We supply panel builders with wiring parts for control cabinets. We need a push-in feed-through terminal block that joins three wires at one potential and sits in a row with others on a top-hat rail.

1. Volume is 5 million a year. It is a cheap product, so cost matters greatly.
2. All wires enter from above, one at the left and two at the right. They are copper, 0.14 to 4 mm², solid, or up to 2.5 mm² with a ferrule, stripped 8 to 10 mm and pushed in without a tool.
3. Each entry passes gauge A3 of IEC 60947-1 (2.8 x 2.4 mm) and takes a ferrule collar 4.7 mm across.
4. A wire holds against 50 N on 2.5 mm² and 60 N on 4 mm², and never needs retightening.
5. A 3.5 mm screwdriver frees a wire with at most 40 N and touches no live metal.
6. IEC 60947-7-1 applies: 800 V, 8 kV impulse, pollution degree 3, 24 A with at most 0.77 W lost, and 300 A for one second.
7. The block snaps by hand onto rail TH 35 x 7.5 of EN 60715 (lips 1 mm thick), sits without play and comes off with a screwdriver.
8. Row pitch is fixed at 5.2 mm. Limits are 70 mm long, 42 mm high from the rail's base, and 10 g.
9. Our existing accessories must fit:
   - Bridges need two shafts for plugs of 3.2 x 3.4 mm with 1 mm corner radii, 4.5 mm apart, centred 4.85 mm left of the rail's centre. Each leads to a live opening 2.0 x 1.2 mm, whose top face is 10.9 mm above the rail's lips.
   - The end cover needs two 2.0 mm peg holes, 1.9 and 33.0 mm right of the rail's centre, 23.9 and 11.3 mm above the lips.
   - Markers need a groove 6.4 mm wide.
10. A 1 mm needle probe can reach live metal from above.
11. A closed row is finger-safe (IP20), works from -40 to 90 °C, and its insulation is V-0.

## Design

**What the brief comes down to**

Width is the tightest limit: everything fits in 5.2 mm. For 8 kV, I need 8 mm of clearance. For 800 V at pollution degree 3, with plastic of material group I, I need 10 mm of creepage. A 4 mm² solid wire is 2.26 mm across, but the gauge needs a 2.4 mm opening. The clamp must keep its force for years at 90 °C, where plastic creeps.

Heights below are from the block's underside. The rail's lips seat at 6.0 mm and the top is at 35.3 mm.

**Design decisions**

1. **One side stays open.** A closed box needs two side walls. With a 4.7 mm collar between them, only 0.25 mm is left for each, too thin to mould over this area. I keep one back wall, 0.6 mm thick, and let the next block or the end cover close the other side. The wire mouths are 5.0 mm across and break through the open face. The springs and the bar can then be laid or pressed in from that side.

2. **The copper forms the clamp's frame.** I could hook each spring into its own steel frame on a plain bar, but that adds three pieces to eight. Bracing the spring on the housing is simpler still, but creep would take its force. So the bar itself is folded into three cages, and both legs of each spring bear on copper. The plastic post and curved seat keep the loop in place and share the load when a wire is pulled.

3. **A bar 0.8 mm thick, set between bridge and rail.** The bridges fix its top face at 16.9 mm. With 0.8 mm copper, the underside is 10.1 mm above the rail's lips; 1.0 mm would leave 9.9 mm.
   - The floor is 4.35 mm wide between the left and middle cages.
   - Beside a bridge opening, (4.35 - 1.2) x 0.8 = 2.5 mm² remains.
   - Between the middle and right cages the floor is about 3.1 mm wide, again 2.5 mm². This matches the rated wire.
   - At 300 A that is about 120 A/mm², which heats the copper by roughly 85 K in one second if no heat escapes.

4. **Two cages share a wall.** The right spring leans on the back of the middle contact wall. At this spacing, a wall of its own would overlap the middle one in the flat blank, and room for both would make the block longer and heavier. Sharing keeps these clamps 10.2 mm apart.

5. **A steep spring leg for a small swing.** The clamping edge lies 8.2 mm from the post, on a leg that ends in a 38° slope. From shut, the edge is 7.4 mm beside the post and 3.6 mm below it. A 27° swing moves it sideways by 7.4 - (7.4 cos 27° - 3.6 sin 27°) = 2.4 mm. A level leg of the same length would open only 8.2 x (1 - cos 27°) = 0.9 mm. A pull on the wire draws the leg toward closure, so it grips harder.

6. **The wire lies on copper, not plastic.** Each contact wall has a coined land, 1.6 x 4.2 mm and 0.25 mm high. The 3.0 mm throat above is flush with the wall, so the land stands proud of both. Thin wires stop on the bar's floor, 18.4 mm below the top, or at the outer clamps on the housing just beside it, 0.8 mm lower. With 8 mm stripped, their insulation ends at most 11.2 mm down, above the clamping edge at about 12.7 mm.

7. **A plastic pusher for release.** Letting the blade press the spring directly would save three pieces, but it would touch live metal. The pusher moves 2.0 mm, and its head then lands on a step in the channel. That step protects the spring from being bent too far. Two barbs under the channel keep the pusher in.

8. **The rail foot is part of the housing.** A steel clip would be one more piece and would bring metal closer to the bar. Instead, a rigid hook 1.7 mm long grips one lip, and a catch 1.3 mm long on a two-legged spring foot grips the other. The recess is 35.1 mm. A slope in the catch's corner rests on the lip and holds the foot about 0.3 mm open, which takes up the play and leaves about 0.9 mm of the catch under the lip.

9. **The space around the clamps serves the accessories.** Bridge shafts and peg holes sit where the brief puts them, and the marker groove lies beside the shafts. A test hole leads onto the left spring's loop. The other lumps are cored, and the lower part is a web 1.1 mm thick with a rim. This saves plastic and cooling time.

**How each piece is made**

- **Housing:** flame-retardant polyamide, V-0, injection moulded. The mould parts at the back face, and one top slide forms the funnels, channels and shafts. It asks for 0.5° draft, thin even walls, a central gate and ejector pads on the ribs. Parts are conditioned with moisture so that the foot and throats are tough.
- **Current bar:** ETP copper strip in a progressive die, tinned after forming. It asks for an inside radius of 0.65 mm, reliefs at the bends and wings that stay apart in the flat.
- **Clamping springs:** stainless 301 strip, 0.3 x 3.35 mm, formed on a multi-slide. The order must call for +C1900 temper and one hour at 400 °C after forming.
- **Pushers:** orange polyamide, V-0, injection moulded. One symmetric shape serves clamps that face left or right.
- **Bought parts:** none.

**Order of assembly**

1. Lay the housing with its open side up.
2. Set three unstressed springs over the chamfered posts.
3. Snap three pushers in from the top.
4. Press the bar in from the open side. Its slanted wing edges push the springs' holding legs into preload, its side plates shut the springs in, and three barbs bite 0.25 mm into the roofs.
5. Stroke each pusher and check that it returns.

**Check against the brief**

1. *Cost:* not costed; the piece price at 5 million a year must be worked out before release. There are eight pieces of four kinds, with no screws.
2. *Wire range, pushed in by hand:* to be tested, above all with the finest wires, which may buckle.
   *8 to 10 mm stripped:* missed at the short end for thick insulation. A 4.4 mm insulation stops 7.3 mm down, so an 8 mm end reaches 15.3 mm, while the edge on a 4 mm² wire sits at about 15.5 mm. Insulation over 4 mm and 2.5 mm² ferrules need 10 mm. Before release, the funnels must let insulation and collars in deeper, and the right clamp must move outward, as the middle funnel would break into the right spring's chamber about 0.8 mm further down. How far, and how the right spring then reaches the shared wall, has to be worked out, as does the plastic left above the contact walls. The model still lacks both the deeper funnels and the moved clamp.
3. *Collar:* met at nominal size only: 4.75 mm remain between the back wall and the next block. Moulding tolerance can use up that 0.05 mm, so the worst case has to be worked out.
   *Gauge A3:* to be tested. The opening has only about 0.05 mm to spare.
4. *Pull of 50 and 60 N:* to be tested. The leg may yield locally at the higher load, so its stress there must be calculated first.
   *No retightening:* not shown. There is no screw, but how much force the spring loses over years at 90 °C must be settled by an ageing test under load.
5. *Release:* the blade touches only plastic, so that part is met. The force is to be tested; I estimate 20 N.
6. *800 V and 8 kV:* to be tested. The bare bar is 10.1 mm from the rail, and long bridge pins don't shorten the way through air or over the plastic. Their pocket ends only 6.1 mm above the rail, but in a closed floor 12.1 - 11.2 = 0.9 mm thick, which the impulse test must prove. The back wall thins to 0.4 mm where the wire entries come closest.
   *0.77 W at 24 A:* to be tested. The copper takes about 0.3 mΩ x 24² = 0.17 W, which leaves about 0.5 mΩ for each contact.
   *300 A:* to be tested.
7. *Rail:* the fit is met on a rail of nominal size. Snapping on by hand, grip, removal and rails at the limits of their tolerance are to be tested, since the foot swings only about 1.4 mm to clear a 1.3 mm catch. A 35.3 mm rail, the widest allowed, needs 1.3 + 35.3 - 35.1 = 1.5 mm, so the foot must swing further or the catch become shorter.
8. *Pitch, length, height, mass:* met, at 5.2 mm, 60.5 mm, 29.3 + 7.5 = 36.8 mm and 8.2 g.
9. *Accessories:* met. The shafts narrow with their draft, but still measure 3.3 x 3.5 mm at the bottom. Openings, peg holes and groove have the given sizes at their faces.
10. *Probe:* met. The hole still passes about 1.3 mm at its bottom.
11. *IP20:* met in a closed row, where the highest live metal is 7.3 mm below the top. A lone block needs its end cover.
    *V-0:* not shown yet. The order must call for a grade rated V-0 at 0.4 mm, the back wall's thinnest spot.
    *-40 to 90 °C:* to be tested.

The weakest spot is the spring at full stroke. I estimate up to 1770 MPa on the inside of the loop, against a proof strength of about 1800 MPa. That comes from a 2.4 mm opening in so little room, and a softer strip would take a set. Whether this one keeps its force after repeated full strokes must still be tested. With under 2% in hand, the point stays open: the stress must be recalculated with the tolerances of strip and stroke, and the loop enlarged if they use up the margin.

design.py (build123d, millimetres) builds the pieces and their assembly, and ends with product, the parts list, where each made piece names the folder of its shop programs. Its other words: bodies: what moves as one, the first standing still; joins: how the copies of a body hold; joints: a tree, each at 0 in the pose drawn; flexible: thin and springy; stops: copies that meet at the end of a range; order: each copy with the way it comes from, and how far; show: about six seconds of the product at work; stands: false if it is held, hung or bolted down; mounted: what a wall, door or bench holds; bends: pressed aside as the other moves; part_of: the larger machine; limbs: a latch, tab or flap that bends as part of its piece; yearly: how many are made in a year; spec: the ratings, loads, sizes and flows of such a product; tools: tool points with their payload.

FILE: design.py
"""Three-wire push-in feed-through terminal block, 2.5 mm2, 800 V, 24 A, for a 35 mm top-hat rail."""
from math import cos, radians, sin, tan

from build123d import *


# x runs along the block, y from its open face to its back. Outlines list (x, z) or (x, z, corner radius).
LENGTH, WIDTH, HEIGHT = 60.5, 5.2, 35.3
END, MID = LENGTH / 2, WIDTH / 2
DRAFT, PLAY = 0.5, 0.1

# DIN foot: recess, slot and reach fit the top-hat rail TH 35 x 7.5 of EN 60715, whose lips are 1 thick
RAIL_X, SEAT_Z, RAIL_RECESS, RAIL_SLOT = -5.9, 6.0, 35.1, 1.1
RAIL_L, RAIL_R, CATCH_Z = RAIL_X - RAIL_RECESS / 2, RAIL_X + RAIL_RECESS / 2, SEAT_Z - RAIL_SLOT
HOOK_REACH, CATCH_REACH, CATCH_FALL = 1.7, 1.3, 0.15
CATCH_WEDGE = 0.5  # the lip sits on this slope in the catch's corner and holds the foot 0.3 open, so that it grips
FOOT_ROOT_Z, FOOT_PIVOT_Z, CATCH_SWING = 12.3, 13.1, 9.5

# Clamps: each post's x, and the side on which its wire lies. u runs from the post toward the wire.
POST_Z, POST_D, MIDDLE_X, CLAMP_PITCH = 26.2, 2.6, 6.3, 10.2
CLAMPS = LEFT, MIDDLE, RIGHT = (-18.0, -1), (MIDDLE_X, 1), (MIDDLE_X + CLAMP_PITCH, 1)
ROOF_Z = 28.1
CHAMBER_DEPTH = 4.6
ENTRY_AT, ENTRY_D, ENTRY_Z = (6.6, 2.3), 5.0, 29.2  # takes the 4.7 collar of a 2.5 mm2 ferrule of DIN 46228-4
WINDOW_TAPER_Z, WINDOW_Z = 29.7, 28.9
FUNNEL_AT, FUNNEL_D, FUNNEL_Z = (6.4, 2.45), 4.4, 28.0  # stops the insulation in line with the contact land
THROAT_D, THROAT_Z = 3.0, 26.8  # takes gauge A3 of IEC 60947-1

# Current bar
BAR_T, BAR_BEND_R, BAR_Z, BAR_FRONT = 0.8, 0.65, 16.1, 0.25
BAR_TOP, BAR_BACK, PLATE_BACK = BAR_Z + BAR_T, CHAMBER_DEPTH, BAR_FRONT + BAR_T
CAGE_Y = (PLATE_BACK + CHAMBER_DEPTH) / 2
PLATE_TOP, PLATE_R, RELIEF = 25.1, 0.4, 0.8
NOTCH_U, NOTCH_Z = (1.75, 3.9), 23.0
NICK_X, NICK_DEPTH = (-6.6, -4.0, -2.7), 0.2  # small nicks in the floor's front edge
STEP_Z, STEP_ANGLE, WING_Z = 18.7, 10, 18.9
CONTACT_U, CONTACT_TOP, HOLD_TOP = 7.65, 25.6, 22.3
HOLD_U = CONTACT_U + BAR_T - CLAMP_PITCH  # the right spring leans on the back of the middle contact wall
TOOTH, TOOTH_RAMP = 0.2, 0.8  # a barb on top of each contact wall bites into the housing
WING_BACK, CAM_Z, CAM_LEAD = 4.45, 21.7, 0.9  # a wing's slanted edge cams a holding leg in as the bar is pressed home
LAND, LAND_Z, LAND_R, LAND_H = (1.6, 4.2), 21.8, 0.3, 0.25  # the wire lies on a coined land, clear of the plastic
LAND_U = CONTACT_U - LAND_H
CONTACT_WING = (CONTACT_U, 1, PLATE_TOP, 17.4, CONTACT_TOP, TOOTH)  # inner face, way out, top of the bend, bottom, top, barb
HOLD_WING = (HOLD_U, -1, HOLD_TOP, 18.3, HOLD_TOP, 0)
BRIDGE_X, BRIDGE_PITCH = -10.75, 4.5
BRIDGE_HOLE = (2.0, 1.2)  # for the sprung pins of plug-in bridges

# Clamping spring: 2 N when shut, 8 N on a solid 2.5 mm2 wire; a pull wedges the leg against post and seat. Angles are headings in degrees.
SPRING_T, SPRING_BEND_R = 0.3, 1.2
LOOP_D, LOOP_FROM, LOOP_TO = 3.6, 215, 22
TOE_Z, HEEL_Z, HEEL_LIFT, KINK_LENGTH = 18.5, 21.1, 0.45, 2.2
LEG_LENGTHS, LEG_ANGLES = (2.15, 2.1), (-3, -38)  # the leg's end is long and steep, so that a small swing opens the clamp
TOE_W, TAPER_Z = 1.0, 27.3  # the holding leg tapers with its moment, so that all of it bends
SPRING_W, TIP_CHAMFER, PRELOAD = 3.35, 0.3, 4

# Pusher; with its nose against the guide wall, its stroke opens the clamp for gauge A3
HEAD_U, HEAD_W, HEAD_R, FLUTE_R, FLUTE_DEPTH = (-0.2, 3.55), 3.7, 0.2, 1.5, 0.5
DIMPLE_D, BLADE_SLOT, RECESS_DEPTH = 2.2, 0.8, 0.5
NOSE_Z, NOSE_R, NOSE_ANGLE = 25.1, 0.65, 12
HEAD_H, STEM_W, BARB, BARB_RAMP, SLIDE_PLAY, STROKE = 2.2, 2.7, 0.45, 1.2, 0.15, 2.0
FORK_SLOT = (0.9, 1.3)  # at root and tip; under load the prongs lean outward on their channel
HEAD_Z, POINT_Z = HEIGHT - HEAD_H, NOSE_Z + NOSE_R - NOSE_R / tan(radians(NOSE_ANGLE / 2))
STEM_U = HEAD_U[1] - (ROOF_Z - POINT_Z) * tan(radians(NOSE_ANGLE))

# Housing: rim
BRIDGE_L, BRIDGE_R, BRIDGE_Z, SHOULDER_Z, MARKER_Z = BRIDGE_X - 4.1, BRIDGE_X + 4.1, 29.2, 27.9, 32.1
LIP = [(END, SHOULDER_Z, 0.2), (28.6, SHOULDER_Z, 0.3), (28.0, 31.3, 8), (27.7, 33.8, 0.2), (29.2, 34.3, 0.4), (29.3, HEIGHT, 0.5)]
LEFT_END = [(-END, 24.6, 8), (-29.3, 20.2, 10), (-29.3, 16.0, 8), (-30.1, 12.6, 0.8)]
SPRING_FOOT = [(-25.3, 12.6, 0.9), (-26.4, 6.6, 10), (-26.4, 1.5, 0.6), (-28.4, 1.5, 0.6), (-28.4, 2.4, 0.4), (-27.8, 3.2, 0.7),
               (-28.7, 4.1, 0.8), (-30.0, 3.4, 1.2), (-30.0, 0, 0.8), (-23.6, 0, 1.8), (-22.4, 2.6, 4),
               (RAIL_L + CATCH_REACH, CATCH_Z - CATCH_FALL, 0.2), (RAIL_L + CATCH_WEDGE, CATCH_Z), (RAIL_L, CATCH_Z + CATCH_WEDGE),
               (RAIL_L, 6.4, 3), (-21.7, FOOT_ROOT_Z, 0.7), (-19.7, FOOT_ROOT_Z, 0.7), (-21.3, SEAT_Z, 0.3)]
FOOT_SLOT = [(-24.7, FOOT_ROOT_Z, 0.6), (-25.8, 6.5, 10), (-25.8, 1.4, 0.8), (-24.3, 1.4, 0.8), (-23.4, 3.4, 0.8),
             (-24.6, 4.5, 1), (-24.3, 6.8, 8), (-23.1, FOOT_ROOT_Z, 0.7)]
HOOK = [(RAIL_R, SEAT_Z, 0.1), (RAIL_R, CATCH_Z, 0.1), (RAIL_R - HOOK_REACH, CATCH_Z - CATCH_FALL, 0.2), (10.5, 2.4, 5), (12.3, -0.4, 1.9)]
RIGHT_END = [(30.2, 9.2, 1.5), (30.2, 11.5, 2), (27.9, 17.4, 14), (30.1, 23.4, 2)]
MARKER_GROOVE = [(3.9, HEIGHT, 0.6), (3.9, 33.9, 0.2), (2.8, 34.1, 0.3), (2.1, 33.5, 0.1), (2.5, 33.1, 0.2), (2.5, MARKER_Z, 0.1),
                 (-3.9, MARKER_Z, 0.1), (-4.0, 32.7, 0.3), (-3.7, 33.2, 0.3), (-4.4, 34.2, 0.4), (-5.1, 33.8, 0.3),
                 (-5.7, 34.3, 0.1), (-5.5, 34.6, 0.1), (-5.8, 35.5, 0.15)]
BRIDGE_RECESS = [(-6.6, 33.7, 2), (BRIDGE_R, BRIDGE_Z, 0.1), (BRIDGE_L, BRIDGE_Z, 0.1), (-14.9, 33.5, 2), (-15.7, HEIGHT, 0.6)]
RIM = [(-x, z, r) for x, z, r in LIP[::-1]] + LEFT_END + SPRING_FOOT + HOOK + RIGHT_END + LIP + MARKER_GROOVE + BRIDGE_RECESS
GRIP_CENTRE, GRIP_R, GRIP_SPAN, GRIP_COUNT, RIDGE_D = (42.9, 17.4), 14.3, 42, 9, 1.0

# Housing: clamp chambers in (u, z), and the slot for the bar
PRESS = 0.05  # nibs and roofs seat the bar on its shelf, and the two short walls centre it; its barbs hold it in
LEAD_IN, POST_CHAMFER, END_PLAY = 0.15, 0.2, 0.25  # they ease the bar and the springs in
GUIDE_U, LEDGE_U, END_U = HEAD_U[1] + SLIDE_PLAY, CONTACT_U - BAR_BEND_R, CONTACT_U + BAR_T + END_PLAY
SEAT_R = (LOOP_D + PLAY) / 2  # the curved wall that seats the loop
CHAMBER = [(-SEAT_R, BAR_Z), (-SEAT_R, ROOF_Z, SEAT_R), (GUIDE_U, ROOF_Z), (GUIDE_U, PLATE_TOP - PRESS), (LEDGE_U, PLATE_TOP - PRESS),
           (CONTACT_U, CONTACT_TOP - PRESS), (END_U, CONTACT_TOP - PRESS, PLAY), (END_U, BAR_Z)]
HOLD_ROOM = [(HOLD_U - BAR_T + PRESS, BAR_Z), (HOLD_U - BAR_T + PRESS, HOLD_TOP + PLAY), (0, HOLD_TOP + PLAY), (0, BAR_Z)]
POST_TAIL = [(-0.9, 25.6), (0.1, 23.9, 1), (0.1, 21.6, 0.3), (0.9, 21.6, 0.3), (1.2, POST_Z)]
KINK_BOSS = [(-1.6, 22.6, 0.1), (-0.8, 23.5, 0.6), (-1.6, 24.6, 0.1)]
WINDOW = [(ENTRY_AT[0] + side * du, z) for side in (1, -1) for du, z in [(1.3, HEIGHT), (1.2, WINDOW_TAPER_Z), (0.85, WINDOW_Z)][::side]]
SLOT_TOP, NIB_Z = 18.5, BAR_TOP - PRESS
BAR_SLOT = [(-16, BAR_Z), (-16, NIB_Z), (-14.5, NIB_Z, 0.3), (-14.5, SLOT_TOP), (-6.7, SLOT_TOP), (-6.7, NIB_Z, 0.3),
            (-5.5, NIB_Z, 0.3), (-5.5, SLOT_TOP, 0.3), (4.5, SLOT_TOP), (4.5, 14.9, 0.5), (-6.0, 14.9, 0.5), (-6.0, BAR_Z)]

# Housing: bridge shafts and test hole
SHAFT, SHAFT_R, GUIDE_GROOVE, GUIDE_Z, SADDLE_R, SADDLE_Z = (3.6, 3.8), 0.8, (8.9, 2.0), 24.0, 1.5, 29.5
PIN_POCKET, PIN_POCKET_R, PIN_POCKET_Z = (2.1, 2.4), 0.3, 12.1
PIN_SLIT = [(BRIDGE_X + side * dx, *rest) for side in (1, -1) for dx, *rest in [(0.4, BAR_TOP), (0.6, PIN_POCKET_Z, 0.5)][::side]]
TEST_HOLE, TEST_Z = [(-16.2, MID - 2.2, 0.5), (-16.2, MID + 2.2, 0.5), (-17.8, MID, 0.8)], 27.6

# Housing: cored pockets
GRID_L, GRID_RIB_X, GRID_RIB, GRID_ROWS, GRID_R = -5.6, -0.8, 0.9, ((19.5, 22.4), (23.3, 26.1), (27.0, 31.2)), 0.5
PEG_HOLES, PEG_D, PEG_DEPTH = [(-4.0, 29.9), (27.1, 17.3)], 2.0, 2.2  # for the pegs of the end cover
WEB_FRONT, WEB_BACK = 2.0, 3.1
LOWER_POCKET = [(-29.2, 13.4, 0.3), (-28.9, 14.3, 0.2), (-26.7, 14.3, 0.3), (-26.5, 15.1, 0.3), (-15.3, 15.1, 0.6),
                (-15.1, 11.2, 0.9), (-6.4, 11.2, 0.9), (-6.2, 13.9, 0.5), (5.3, 13.9, 0.5), (5.5, 15.1, 0.5),
                (28.1, 15.1, 0.4), (28.5, 13.2, 3), (29.4, 11.4, 1.5), (29.4, 9.7, 0.8), (12.8, 0.9, 1.1), (11.4, 2.9, 3),
                (11.1, 4.0, 0.3), (12.6, 4.4, 0.8), (12.6, 6.9, 0.9), (-20.1, 6.9, 0.2), (-18.6, 13.1, 0.9),
                (-25.4, 13.1, 1), (-26.0, 13.4, 1)]
LEFT_POCKET = [(-27.6, 15.1, 0.3), (-27.6, 26.6, 0.2), (-27.1, 26.9, 0.2), (-27.6, 27.8, 0.3), (-28.3, 27.1, 0.5),
               (-29.5, 26.5, 0.5), (-29.5, 24.4, 4), (-28.6, 20.3, 6), (-28.6, 15.1, 0.3)]
RIGHT_POCKET = [(26.0, 19.3, 0.5), (26.0, 34.5, 0.2), (26.9, 34.5, 0.3), (27.3, 31.0, 6), (27.9, 27.3, 0.8),
                (29.5, 26.8, 0.5), (29.4, 23.6, 2), (28.3, 19.3, 0.5)]
CODING_PIN = [(26.1, 21.6, 0.4), (27.3, 20.5, 0.4), (27.7, 22.8, 0.3)]
LOW_RIBS, LOW_RIB_Y = [(-28.9, BAR_Z, -27.4, 18.2), (-28.9, 19.1, -27.4, 19.9)], 0.7  # left, bottom, right, top
WALL_GAP = (-27.8, BAR_Z, -26.4, 18.2)
BACK_POCKETS = [LOWER_POCKET, LEFT_POCKET, [(26.0, BAR_Z, 0.4), *RIGHT_POCKET[1:-1], (28.2, 19.3, 5), (28.1, BAR_Z, 0.4)],
                [(x, z, 0.3) for x, z in ((-3.2, 31.3), (-3.2, 29.2), (-5.7, 29.2), (-5.7, 33.1), (-4.6, 33.1), (-4.6, 31.3))]]

# Housing: surface details
GROOVE_DEPTH, GROOVE_R, RELIEF_DEPTH, RELIEF_Z = 0.35, 0.2, 0.15, (26.5, 28.0)
TEST_GROOVE = [(-16.7, 34.3, 0.3), (-15.8, 34.3, 0.3), (-15.8, 28.4, 0.5), (-15.0, 27.1, 0.1), (-15.3, 26.9, 0.1), (-16.7, 28.8, 0.5)]
BRIDGE_GROOVE = (BRIDGE_X - 0.4, 20.5, BRIDGE_X + 0.4, 27.2)
BACK_SLIT = [(4.1, 29.2), (4.7, 29.2), (4.7, 34.4), (4.1, 34.4)]
BACK_BAND = (-26.6, RELIEF_Z[0], -22.5, RELIEF_Z[1])
BACK_RELIEFS = [[(26.2, RELIEF_Z[1]), (21.2, RELIEF_Z[1], 0.3), (21.2, 22.5, 0.4), (17.1, 22.5, 0.4), (17.1, 29.0, 0.4), (15.6, 29.0),
                 (15.6, 34.4), (15.0, 34.4), (15.0, RELIEF_Z[1]), (11.0, RELIEF_Z[1], 0.3), (11.0, RELIEF_Z[0], 0.3),
                 (13.7, RELIEF_Z[0], 0.4), (13.7, 18.2, 0.4), (23.6, 18.2, 0.3), (23.6, RELIEF_Z[0], 0.4), (26.2, RELIEF_Z[0])],
                [(-15.8, 34.4, 0.3), (-16.7, 34.4, 0.3), (-16.7, 29.0, 0.3), (-18.1, 29.0, 0.3), (-18.1, RELIEF_Z[0], 0.3),
                 (-15.0, RELIEF_Z[0], 0.3), (-15.8, 29.0, 1)]]
GATE, GATE_BOSS, GATE_BOSS_Y, GATE_D = (-2.5, 10.2), (5.6, 4.6), 5.0, 1.4
GATE_DIMPLE, GATE_DIMPLE_DEPTH = [(2.2, 0, 2.1), (1.8, 1.3, 1), (0.9, 2.2, 0.2), (-0.9, 2.2, 0.2), (-1.8, 1.3, 1)], 0.5  # upper half
PAD_D, MARK_D, MARK_DEPTH = 1.1, 1.2, 0.05
EJECTOR_PADS = [(-16.7, 6.6), (-12.3, 6.6), (7.4, 6.6), (13.1, 1.0), (17.5, 3.1), (22.8, 5.9), (28.0, 8.7), (28.8, 13.0),
                (23.2, 15.3), (17.6, 15.3), (11.9, 15.3), (29.5, 23.8), (-29.2, 22.8), (-28.7, 17.1)]
EJECTOR_MARKS = [(x, 34.5) for x in (-27.2, -22.1, 4.9, 10.2, 15.2, 20.4)] + [(-6.2, z) for z in (19.3, 22.8, 26.6)] + [
    (-18.1, 29.4), (16.6, 29.4), (-26.2, 27.0), (24.5, 27.1), (-15.0, 23.7), (-10.7, 28.3), (-14.0, 19.4), (-5.3, 32.9),
    (GRID_RIB_X, 22.8), (-13.9, 12.3), (-7.6, 12.3), (-22.5, 12.4), (-29.0, 2.9), (6.3, 29.4),
    *[(x + side * 4.7, 26.6) for x, side in CLAMPS]]


def outline(corners):
    """A face from (x, z) or (x, z, corner radius)."""
    with BuildSketch() as face:
        Polygon(*[c[:2] for c in corners], align=None)
        for radius in {c[2] for c in corners if len(c) == 3}:
            points = [Vector(c[:2]) for c in corners if c[2:] == (radius,)]
            fillet([v for v in face.vertices() if Vector(v) in points], radius)
    return face.sketch


def field(left, bottom, right, top, *radius):
    """The corners of a rectangle."""
    return [(x, z, *radius) for x, z in ((left, bottom), (right, bottom), (right, top), (left, top))]


def at_clamp(clamp, corners):
    """Corners given in u, as they lie at one clamp."""
    x, side = clamp
    return [(x + side * u, *rest) for u, *rest in corners]


def drafted(sketch, plane, way):
    """The sketch on a plane, extruded along a vector and narrowing by the mould's draft."""
    solids = [Solid.extrude(plane * face, way) for face in sketch.faces()]
    return [s.draft(s.faces() - s.faces().filter_by(plane), Plane(plane.origin, z_dir=way), DRAFT) for s in solids]


def across(sketch, start, end):
    """Drafted solids from y = start to y = end."""
    return drafted(sketch, Plane.XZ.offset(-start), (0, end - start, 0))


def down(sketch, start, end):
    """Drafted solids from z = start down to z = end."""
    return drafted(sketch, Plane.XY.offset(start), (0, 0, end - start))


def polar(length, angle):
    return Vector(length, 0).rotate(Axis.Z, angle)


def head_outline(play=0):
    """The pusher's head in (u, y), fluted toward the post."""
    u0, u1 = HEAD_U
    with BuildSketch() as head:
        with Locations(((u0 + u1) / 2, 0)):
            RectangleRounded(u1 - u0 + 2 * play, HEAD_W + 2 * play, HEAD_R)
        with Locations((u0 + FLUTE_DEPTH - FLUTE_R, 0)):
            Circle(FLUTE_R - play, mode=Mode.SUBTRACT)
    return head.sketch


def grid_pockets():
    """The six pockets between the bridge shafts and the middle clamp."""
    low, middle, (z0, z1) = GRID_ROWS
    x0, x1 = GRID_RIB_X - GRID_RIB / 2, GRID_RIB_X + GRID_RIB / 2
    by_peg = [(GRID_L, z0), (x0, z0), (x0, z1), (-2.4, z1), (-2.4, 28.3, 1.6), (GRID_L, 28.3)]
    by_loop = [(x1, z0), (3.8, z0), (5.1, 29.0), (5.1, 33.1), (3.2, 33.1), (3.2, z1), (x1, z1)]
    plain = [field(left, row[0], right, row[1]) for left, right, row in
             ((GRID_L, x0, low), (GRID_L, x0, middle), (x1, 3.0, low), (x1, 3.7, middle))]
    return [outline([(*c, GRID_R)[:3] for c in pocket]) for pocket in (by_peg, by_loop, *plain)]


def top_openings():
    """Wire funnels, pusher channels, bridge shafts and test hole: all that opens upward."""
    with BuildPart() as clamp:
        # Wire entry: the mouth breaks through the open face, and a funnel leads to the throat, which hides the contact wall's edge
        throat = (CONTACT_U - THROAT_D / 2, CAGE_Y)
        for at, d, z in ((ENTRY_AT, ENTRY_D, HEIGHT), (ENTRY_AT, ENTRY_D - PLAY, ENTRY_Z), (FUNNEL_AT, FUNNEL_D, FUNNEL_Z),
                         (throat, THROAT_D, THROAT_Z), (throat, THROAT_D, PLATE_TOP - 2 * PLAY)):
            with BuildSketch(Plane.XY.offset(z)), Locations(at):
                Circle(d / 2)
        loft(ruled=True)
        with BuildSketch(Plane.XZ):
            add(outline(WINDOW))
        extrude(amount=-ENTRY_AT[1])
        # Pusher channel: the head lands on its step, the barbs catch under its end
        add(down(Pos(0, MID) * head_outline(SLIDE_PLAY), HEIGHT, HEAD_Z - STROKE))
        with BuildSketch(mode=Mode.PRIVATE) as stem, Locations(((STEM_U + HEAD_U[1]) / 2, MID)):
            Rectangle(HEAD_U[1] - STEM_U + 2 * SLIDE_PLAY, STEM_W + 2 * SLIDE_PLAY)
        add(down(stem.sketch, HEAD_Z - STROKE, ROOF_Z - PLAY))

    with BuildPart() as openings:
        for x, side in CLAMPS:
            add(Pos(x, 0) * (clamp.part if side > 0 else clamp.part.mirror(Plane.YZ)))
        for size, radius, top, bottom in ((SHAFT, SHAFT_R, HEIGHT, SLOT_TOP - PLAY), (PIN_POCKET, PIN_POCKET_R, SLOT_TOP, PIN_POCKET_Z)):
            with BuildSketch(mode=Mode.PRIVATE) as pair, Locations((BRIDGE_X, MID)), GridLocations(BRIDGE_PITCH, 0, 2, 1):
                RectangleRounded(*size, radius)
            add(down(pair.sketch, top, bottom))
        with BuildSketch(mode=Mode.PRIVATE) as guides, Locations((BRIDGE_X, MID)):
            RectangleRounded(*GUIDE_GROOVE, PIN_POCKET_R)
            Rectangle(BRIDGE_PITCH, WIDTH, mode=Mode.SUBTRACT)
        add(down(guides.sketch, HEIGHT, GUIDE_Z))
        with BuildSketch(Plane.YZ.offset(BRIDGE_X)), Locations((MID, SADDLE_Z)):
            Circle(SADDLE_R)
        extrude(amount=BRIDGE_PITCH / 2, both=True)
        add(down(outline(TEST_HOLE), HEIGHT, TEST_Z))
    return openings.part


def make_housing():
    with BuildPart() as housing:
        # Body with spring foot and grip ridges
        with BuildSketch(mode=Mode.PRIVATE) as body:
            add(outline(RIM))
            add(outline(FOOT_SLOT), mode=Mode.SUBTRACT)
            with Locations(GRIP_CENTRE), PolarLocations(GRIP_R, GRIP_COUNT, 180 - GRIP_SPAN / 2, GRIP_SPAN, endpoint=True):
                Circle(RIDGE_D / 2)
        add(across(body.sketch, WIDTH, 0))

        # Clamp chambers, the slot for the bar, and six cored pockets
        with BuildSketch(mode=Mode.PRIVATE) as chambers:
            add([outline(at_clamp(c, CHAMBER)) for c in CLAMPS] + [outline(at_clamp(c, HOLD_ROOM)) for c in (LEFT, MIDDLE)])
            add([outline(BAR_SLOT), outline(PIN_SLIT), *grid_pockets()])
        add(across(chambers.sketch, 0, CHAMBER_DEPTH), mode=Mode.SUBTRACT)

        # Lead-ins where the bar is pressed: shelf and nibs, the two short walls, and the ledges over the side plates
        ledge = field(GUIDE_U, HOLD_TOP, LEDGE_U, PLATE_TOP - PRESS)
        for seat in (field(LEFT[0] - END_U, BAR_Z, RIGHT[0] + END_U, NIB_Z), at_clamp(LEFT, HOLD_ROOM), at_clamp(MIDDLE, HOLD_ROOM),
                     *[at_clamp(c, ledge) for c in CLAMPS]):
            for y, grow in ((0, LEAD_IN), (3 * LEAD_IN, -PRESS)):
                with BuildSketch(Plane.XZ.offset(-y)):
                    offset(outline(seat), grow, kind=Kind.INTERSECTION)
            loft(mode=Mode.SUBTRACT)

        # Spring posts, chamfered for the loops; their tails stop a clamping leg that is forced too far
        with BuildSketch(mode=Mode.PRIVATE) as posts, Locations([(x, POST_Z) for x, _ in CLAMPS]):
            Circle(POST_D / 2)
        for post in across(posts.sketch, CHAMBER_DEPTH, PLATE_BACK + PLAY):
            add(post.chamfer(POST_CHAMFER, None, post.faces().sort_by(Axis.Y)[0].edges()))
        tails = [outline(at_clamp(c, POST_TAIL)) for c in CLAMPS] + [outline(at_clamp(RIGHT, KINK_BOSS))]
        add(across(Sketch(tails), CHAMBER_DEPTH, PLATE_BACK + 2 * PLAY + POST_CHAMFER))

        # The web under the bar and at both ends, cored from both sides
        with BuildSketch(mode=Mode.PRIVATE) as front:
            add([outline(p) for p in (LOWER_POCKET, LEFT_POCKET, RIGHT_POCKET)])
            add(outline(CODING_PIN), mode=Mode.SUBTRACT)
            with Locations(EJECTOR_PADS):
                Circle(PAD_D / 2, mode=Mode.SUBTRACT)
        add(across(front.sketch, 0, WEB_FRONT), mode=Mode.SUBTRACT)
        add(across(Sketch([outline(p) for p in BACK_POCKETS]), WIDTH, WEB_BACK), mode=Mode.SUBTRACT)
        with BuildSketch(Plane.XZ):
            add(outline(field(*WALL_GAP)))
        extrude(amount=-LOW_RIB_Y, mode=Mode.SUBTRACT)
        with BuildSketch(Plane.XZ.offset(-WEB_FRONT)):
            add([outline(field(*rib)) for rib in LOW_RIBS])
        extrude(amount=WEB_FRONT - LOW_RIB_Y)
        with BuildSketch(mode=Mode.PRIVATE) as pegs, Locations(PEG_HOLES):
            Circle(PEG_D / 2)
        add(across(pegs.sketch, 0, PEG_DEPTH), mode=Mode.SUBTRACT)

        # Gate boss and pip on the back, and its dimple on the open side
        with BuildSketch(Plane.XZ.offset(-WEB_BACK)), Locations(GATE):
            SlotOverall(*GATE_BOSS)
        extrude(amount=WEB_BACK - GATE_BOSS_Y)
        with BuildSketch(Plane.XZ.offset(-WIDTH)), Locations(GATE):
            Circle(GATE_D / 2)
        extrude(amount=WIDTH - GATE_BOSS_Y)
        with BuildSketch(Plane.XZ.offset(-WEB_FRONT)), Locations(GATE):
            add(outline(GATE_DIMPLE + [(-x, -z, r) for x, z, r in GATE_DIMPLE]))
        extrude(amount=-GATE_DIMPLE_DEPTH, mode=Mode.SUBTRACT)

        # Shallow grooves of both faces, and the ejector marks
        with BuildSketch(Plane.XZ):
            add([outline(TEST_GROOVE), outline(field(*BRIDGE_GROOVE, GROOVE_R))])
        extrude(amount=-GROOVE_DEPTH, mode=Mode.SUBTRACT)
        with BuildSketch(Plane.XZ.offset(-WIDTH)):
            add([outline(p) for p in (*BACK_RELIEFS, field(*BACK_BAND, GROOVE_R), *[at_clamp(c, BACK_SLIT) for c in CLAMPS])])
        extrude(amount=RELIEF_DEPTH, mode=Mode.SUBTRACT)
        for y, marks in ((0, EJECTOR_MARKS), (PLATE_BACK + PLAY, [(x, POST_Z) for x, _ in CLAMPS])):
            with BuildSketch(Plane.XZ.offset(-y)), Locations(marks):
                Circle(MARK_D / 2)
            extrude(amount=-MARK_DEPTH, mode=Mode.SUBTRACT)

        add(top_openings(), mode=Mode.SUBTRACT)
    return housing.part


def plate_root():
    """Centre line (y, z) from the bar's floor up into a side plate."""
    y, z = BAR_FRONT + BAR_T / 2, BAR_Z + BAR_T / 2
    corner = (y - (STEP_Z - z) * tan(radians(STEP_ANGLE)), z)
    return FilletPolyline((BAR_BACK, z), corner, (y, STEP_Z), (y, WING_Z), radius=BAR_BEND_R + BAR_T / 2)


def plate_outline(clamp):
    """A side plate above its root, in (u, z), notched for the pusher."""
    (u0, u1), outer, inner = NOTCH_U, CONTACT_U - BAR_BEND_R, HOLD_U + BAR_BEND_R
    narrow = [(outer, WING_Z), (outer, PLATE_TOP), (u1, PLATE_TOP, PLATE_R), (u1, NOTCH_Z, PLATE_R), (u0, NOTCH_Z, PLATE_R)]
    return narrow + ([(u0, WING_Z)] if clamp == RIGHT else [(u0, PLATE_TOP, PLATE_R), (inner, PLATE_TOP, PLATE_R), (inner, WING_Z)])


def cage_wings(clamp):
    """The contact wall, and a short wall for the spring's holding leg."""
    return [CONTACT_WING] if clamp == RIGHT else [CONTACT_WING, HOLD_WING]


def wing_end(bottom, top):
    """A wing's free edge in (y, z)."""
    return [(WING_BACK - CAM_LEAD, bottom, PLATE_R), (WING_BACK, CAM_Z), (WING_BACK, top, PLATE_R)]


def floor_outline():
    """The bar's floor in (x, y): set back at the cages, with an apron and two bend reliefs between them."""
    root_y = plate_root().edges().filter_by(GeomType.CIRCLE).sort_by(Axis.Y)[0].arc_center.X
    left, right = LEFT[0] - CONTACT_U + BAR_BEND_R, RIGHT[0] + CONTACT_U - BAR_BEND_R
    a, b = LEFT[0] - HOLD_U - BAR_BEND_R + RELIEF, MIDDLE[0] + HOLD_U + BAR_BEND_R - RELIEF
    nicks = [(x + i * NICK_DEPTH, BAR_FRONT + j * NICK_DEPTH) for x in NICK_X for i, j in ((-1, 0), (0, 1), (1, 0))]
    return [(left, root_y), (a, root_y), (a, BAR_FRONT, PLATE_R), *nicks, (b, BAR_FRONT, PLATE_R), (b, root_y), (right, root_y),
            (right, BAR_BACK), (left, BAR_BACK)]


def make_current_bar():
    wing_y, floor, root = PLATE_BACK + BAR_BEND_R, floor_outline(), plate_root()
    with BuildPart() as bar:
        # Floor with the two openings for bridges
        with BuildSketch(Plane.XY.offset(BAR_Z)):
            add(outline(floor))
            with Locations((BRIDGE_X, MID)), GridLocations(BRIDGE_PITCH, 0, 2, 1):
                RectangleRounded(*BRIDGE_HOLE, PLATE_R, mode=Mode.SUBTRACT)
        extrude(amount=BAR_T)
        for clamp in CLAMPS:
            # Side plate, folded up at the open side
            plate = at_clamp(clamp, plate_outline(clamp))
            with BuildSketch(Plane.YZ.offset(plate[0][0])):
                trace(root, BAR_T)
            extrude(amount=plate[-1][0] - plate[0][0], dir=(1, 0, 0))
            with BuildSketch(Plane.XZ.offset(-PLATE_BACK)):
                add(outline(plate))
            extrude(amount=BAR_T)
            # Wings, folded back from the plate
            for u, out, bend_top, bottom, top, tooth in cage_wings(clamp):
                x, way = clamp[0] + clamp[1] * u, clamp[1] * out
                with BuildSketch(Plane.XY.offset(WING_Z)), Locations((x - way * BAR_BEND_R, wing_y)):
                    Circle(BAR_BEND_R + BAR_T)
                    Circle(BAR_BEND_R, mode=Mode.SUBTRACT)
                    Rectangle(WIDTH, WIDTH, align=(Align.MIN if way > 0 else Align.MAX, Align.MAX), mode=Mode.INTERSECT)
                extrude(amount=bend_top - WING_Z)
                with BuildSketch(Plane.YZ.offset(x)):
                    add(outline([(wing_y, bottom), *wing_end(bottom, top), (wing_y + TOOTH_RAMP, top), (wing_y, top + tooth)]))
                extrude(amount=way * BAR_T)
            # Contact land, and its hollow in the wall's back
            for top_u, mode in ((LAND_U, Mode.ADD), (LAND_U + BAR_T, Mode.SUBTRACT)):
                for flank in (0, LAND_H):
                    with BuildSketch(Plane.YZ.offset(clamp[0] + clamp[1] * (top_u + flank))), Locations((CAGE_Y, LAND_Z)):
                        RectangleRounded(LAND[0] + 2 * flank, LAND[1] + 2 * flank, LAND_R + flank)
                loft(mode=mode)
    return bar.part


def spring_path():
    """Centre line about the post, from the holding leg's toe round the loop to the clamping edge."""
    loop_r, bend_r, slope = (LOOP_D - SPRING_T) / 2, SPRING_BEND_R + SPRING_T / 2, radians(LEG_ANGLES[1])
    loop_in, loop_out = polar(loop_r, LOOP_FROM), polar(loop_r, LOOP_TO)
    toe, heel = (HOLD_U + SPRING_T / 2, TOE_Z - POST_Z), (HOLD_U + SPRING_T / 2 + HEEL_LIFT, HEEL_Z - POST_Z)
    kink = loop_in + polar(KINK_LENGTH, LOOP_FROM + 90)
    knee = loop_out + polar(LEG_LENGTHS[0], LOOP_TO - 90)
    elbow = knee + polar(LEG_LENGTHS[1], LEG_ANGLES[0])
    tip = elbow + polar((LAND_U + SPRING_T / 2 * sin(slope) - elbow.X) / cos(slope), LEG_ANGLES[1])
    with BuildLine() as path:
        FilletPolyline(toe, heel, kink, loop_in, radius=bend_r)
        CenterArc((0, 0), loop_r, LOOP_FROM, LOOP_TO - LOOP_FROM)
        FilletPolyline(loop_out, knee, elbow, tip, radius=bend_r)
    return path.wire().order_edges()


def make_spring():
    toe_y, edge_y, below = TOE_W / 2, SPRING_W / 2, BAR_TOP - POST_Z
    with BuildPart() as spring:
        with BuildSketch(Plane.XZ):
            trace(spring_path(), SPRING_T)
        extrude(amount=edge_y, both=True)
        # The tapered holding leg and the chamfered tip clear the inside corners of the cage
        with BuildSketch(Plane.YZ):
            add(outline([(toe_y, below), (edge_y, below), (edge_y, TAPER_Z - POST_Z), (toe_y, HEEL_Z - POST_Z)]))
            mirror(about=Plane.YZ)
        extrude(amount=-LOOP_D, mode=Mode.SUBTRACT)
        chamfer(spring.edges().filter_by(lambda e: abs(e.length - SPRING_T) < 0.01).group_by(Axis.X)[-1], TIP_CHAMFER)
    return spring.part


def make_pusher():
    u0, u1 = HEAD_U
    root_y, tip_y, stem_y, barb_y = FORK_SLOT[0] / 2, FORK_SLOT[1] / 2, STEM_W / 2, STEM_W / 2 + BARB
    with BuildPart() as pusher:
        # Stem with its tapered nose
        with BuildSketch(Plane.XZ):
            add(outline([(STEM_U, HEAD_Z), (STEM_U, ROOF_Z), (u1, POINT_Z, NOSE_R), (u1, HEAD_Z)]))
        extrude(amount=barb_y, both=True)
        # It is forked, so that its two barbs spring in through the channel
        with BuildSketch(Plane.YZ):
            add(outline([(root_y, HEAD_Z), (tip_y, NOSE_Z - PLAY), (stem_y, NOSE_Z - PLAY), (barb_y, NOSE_Z + BARB_RAMP),
                         (barb_y, ROOF_Z), (stem_y, ROOF_Z), (stem_y, HEAD_Z)]))
            mirror(about=Plane.YZ)
        extrude(amount=u1, mode=Mode.INTERSECT)
        # Head with a recess for a blade or a round tip
        with BuildSketch(Plane.XY.offset(HEAD_Z)):
            add(head_outline())
        extrude(amount=HEAD_H)
        with BuildSketch(Plane.XY.offset(HEIGHT)), Locations(((u0 + u1 + FLUTE_DEPTH) / 2, 0)):
            Circle(DIMPLE_D / 2)
            Rectangle(BLADE_SLOT, WIDTH)
        extrude(amount=-RECESS_DEPTH, mode=Mode.SUBTRACT)
    return pusher.part


if __name__ == "__main__":
    housing, current_bar, spring, pusher = make_housing(), make_current_bar(), make_spring(), make_pusher()
    assembly = Compound(children=[
        Location() * housing,  # Housing-1
        Location() * current_bar,  # Current bar-1
        *[Location((x, CAGE_Y, POST_Z), (0, 0, 90 - 90 * side)) * spring for x, side in CLAMPS],  # Clamping spring
        *[Location((x, MID, 0), (0, 0, 90 - 90 * side)) * pusher for x, side in CLAMPS],  # Pusher
    ])

NAMES, EDGE = ["left", "middle", "right"], spring_path()[-1] @ 1
SPRINGS, PUSHERS = ([f"{piece}-{n}" for n in (1, 2, 3)] for piece in ("Clamping spring", "Pusher"))
product = {
    "name": "Three-wire push-in terminal block",
    "yearly": 5000000,
    "pieces": {
        "Housing": {"folder": "housing", "material": "PA6 V0", "finish": "#6b6e70 plastic"},
        "Current bar": {"folder": "current_bar", "material": "copper ETP", "finish": "tin"},
        "Clamping spring": {"folder": "clamping_spring", "material": "stainless spring steel 301", "finish": "stainless steel", "flexible": True},
        "Pusher": {"folder": "pusher", "material": "PA6 V0", "finish": "#dc641e plastic"},
    },
    "bodies": {"block": ["Housing-1", "Current bar-1", *SPRINGS], **{f"{n} pusher": [p] for n, p in zip(NAMES, PUSHERS)}},
    "joins": [["Current bar-1", "Housing-1", "press"], *[[p, "Housing-1", "snap"] for p in PUSHERS]],
    "joints": [{"name": f"{n} push", "type": "slide", "on": "block", "moves": f"{n} pusher", "at": [x + side * sum(HEAD_U) / 2, MID, HEIGHT],
                "axis": [0, 0, -1], "range": [0, STROKE]} for n, (x, side) in zip(NAMES, CLAMPS)],
    "stops": [{"joint": f"{n} push", "at": at, "between": [p, "Housing-1"]} for n, p in zip(NAMES, PUSHERS) for at in (0, STROKE)],
    "bends": [[s, p] for s, p in zip(SPRINGS, PUSHERS)],
    "limbs": [{"name": "rail catch", "of": "Housing-1", "box": [[-END - 1, -1, -1], [RAIL_L + CATCH_REACH + 0.5, WIDTH + 1, FOOT_ROOT_Z - 0.7]],
               "at": [RAIL_L, MID, FOOT_PIVOT_Z], "axis": [0, 1, 0], "range": [0, CATCH_SWING]}],
    "order": [{"put": ["Housing-1"]},
              {"put": SPRINGS, "from": [0, -1, 0], "travel": 6},
              {"put": PUSHERS, "from": [0, 0, 1], "travel": 12},
              {"put": ["Current bar-1"], "from": [0, -1, 0], "travel": 8}],
    "show": [*[{"move": {f"{n} push": to}, "seconds": 0.7} for n in NAMES for to in (STROKE, 0)],
             {"move": {"rail catch": CATCH_SWING}, "seconds": 1}, {"move": {"rail catch": 0}, "seconds": 0.8}],
    "stands": False,
    "mounted": ["Housing-1"],
    "part_of": "terminal strip in a control cabinet",
    "spec": {"size": [LENGTH, WIDTH, HEIGHT], "grams": 8.2, "volts": 800, "amps": 24, "hz": 50, "ka": 0.3, "bil_kv": 8,
             "watts_lost": 0.77, "ip": 20, "mates": [["Housing-1", "DIN foot"]],
             # A pull of 60 N on a 4 mm2 wire drives the spring's edge toward its post; the contact wall is given all of it too
             "loads": [{"on": "Current bar-1", "newtons": 60, "way": [0, 0, 1], "at": [RIGHT[0] + LAND_U, CAGE_Y, LAND_Z]},
                       {"on": "Clamping spring-3", "newtons": 67, "way": [-EDGE.X, 0, -EDGE.Y], "at": [RIGHT[0] + EDGE.X, CAGE_Y, POST_Z + EDGE.Y]},
                       {"joint": "right push", "newtons": 40}],
             # With the catch levered back, the block tilts about its hook before it lifts off
             "swap": {"pull": [0, 0, 1], "grip": "Housing-1", "release": "rail catch", "live": False, "tools": True}},
}
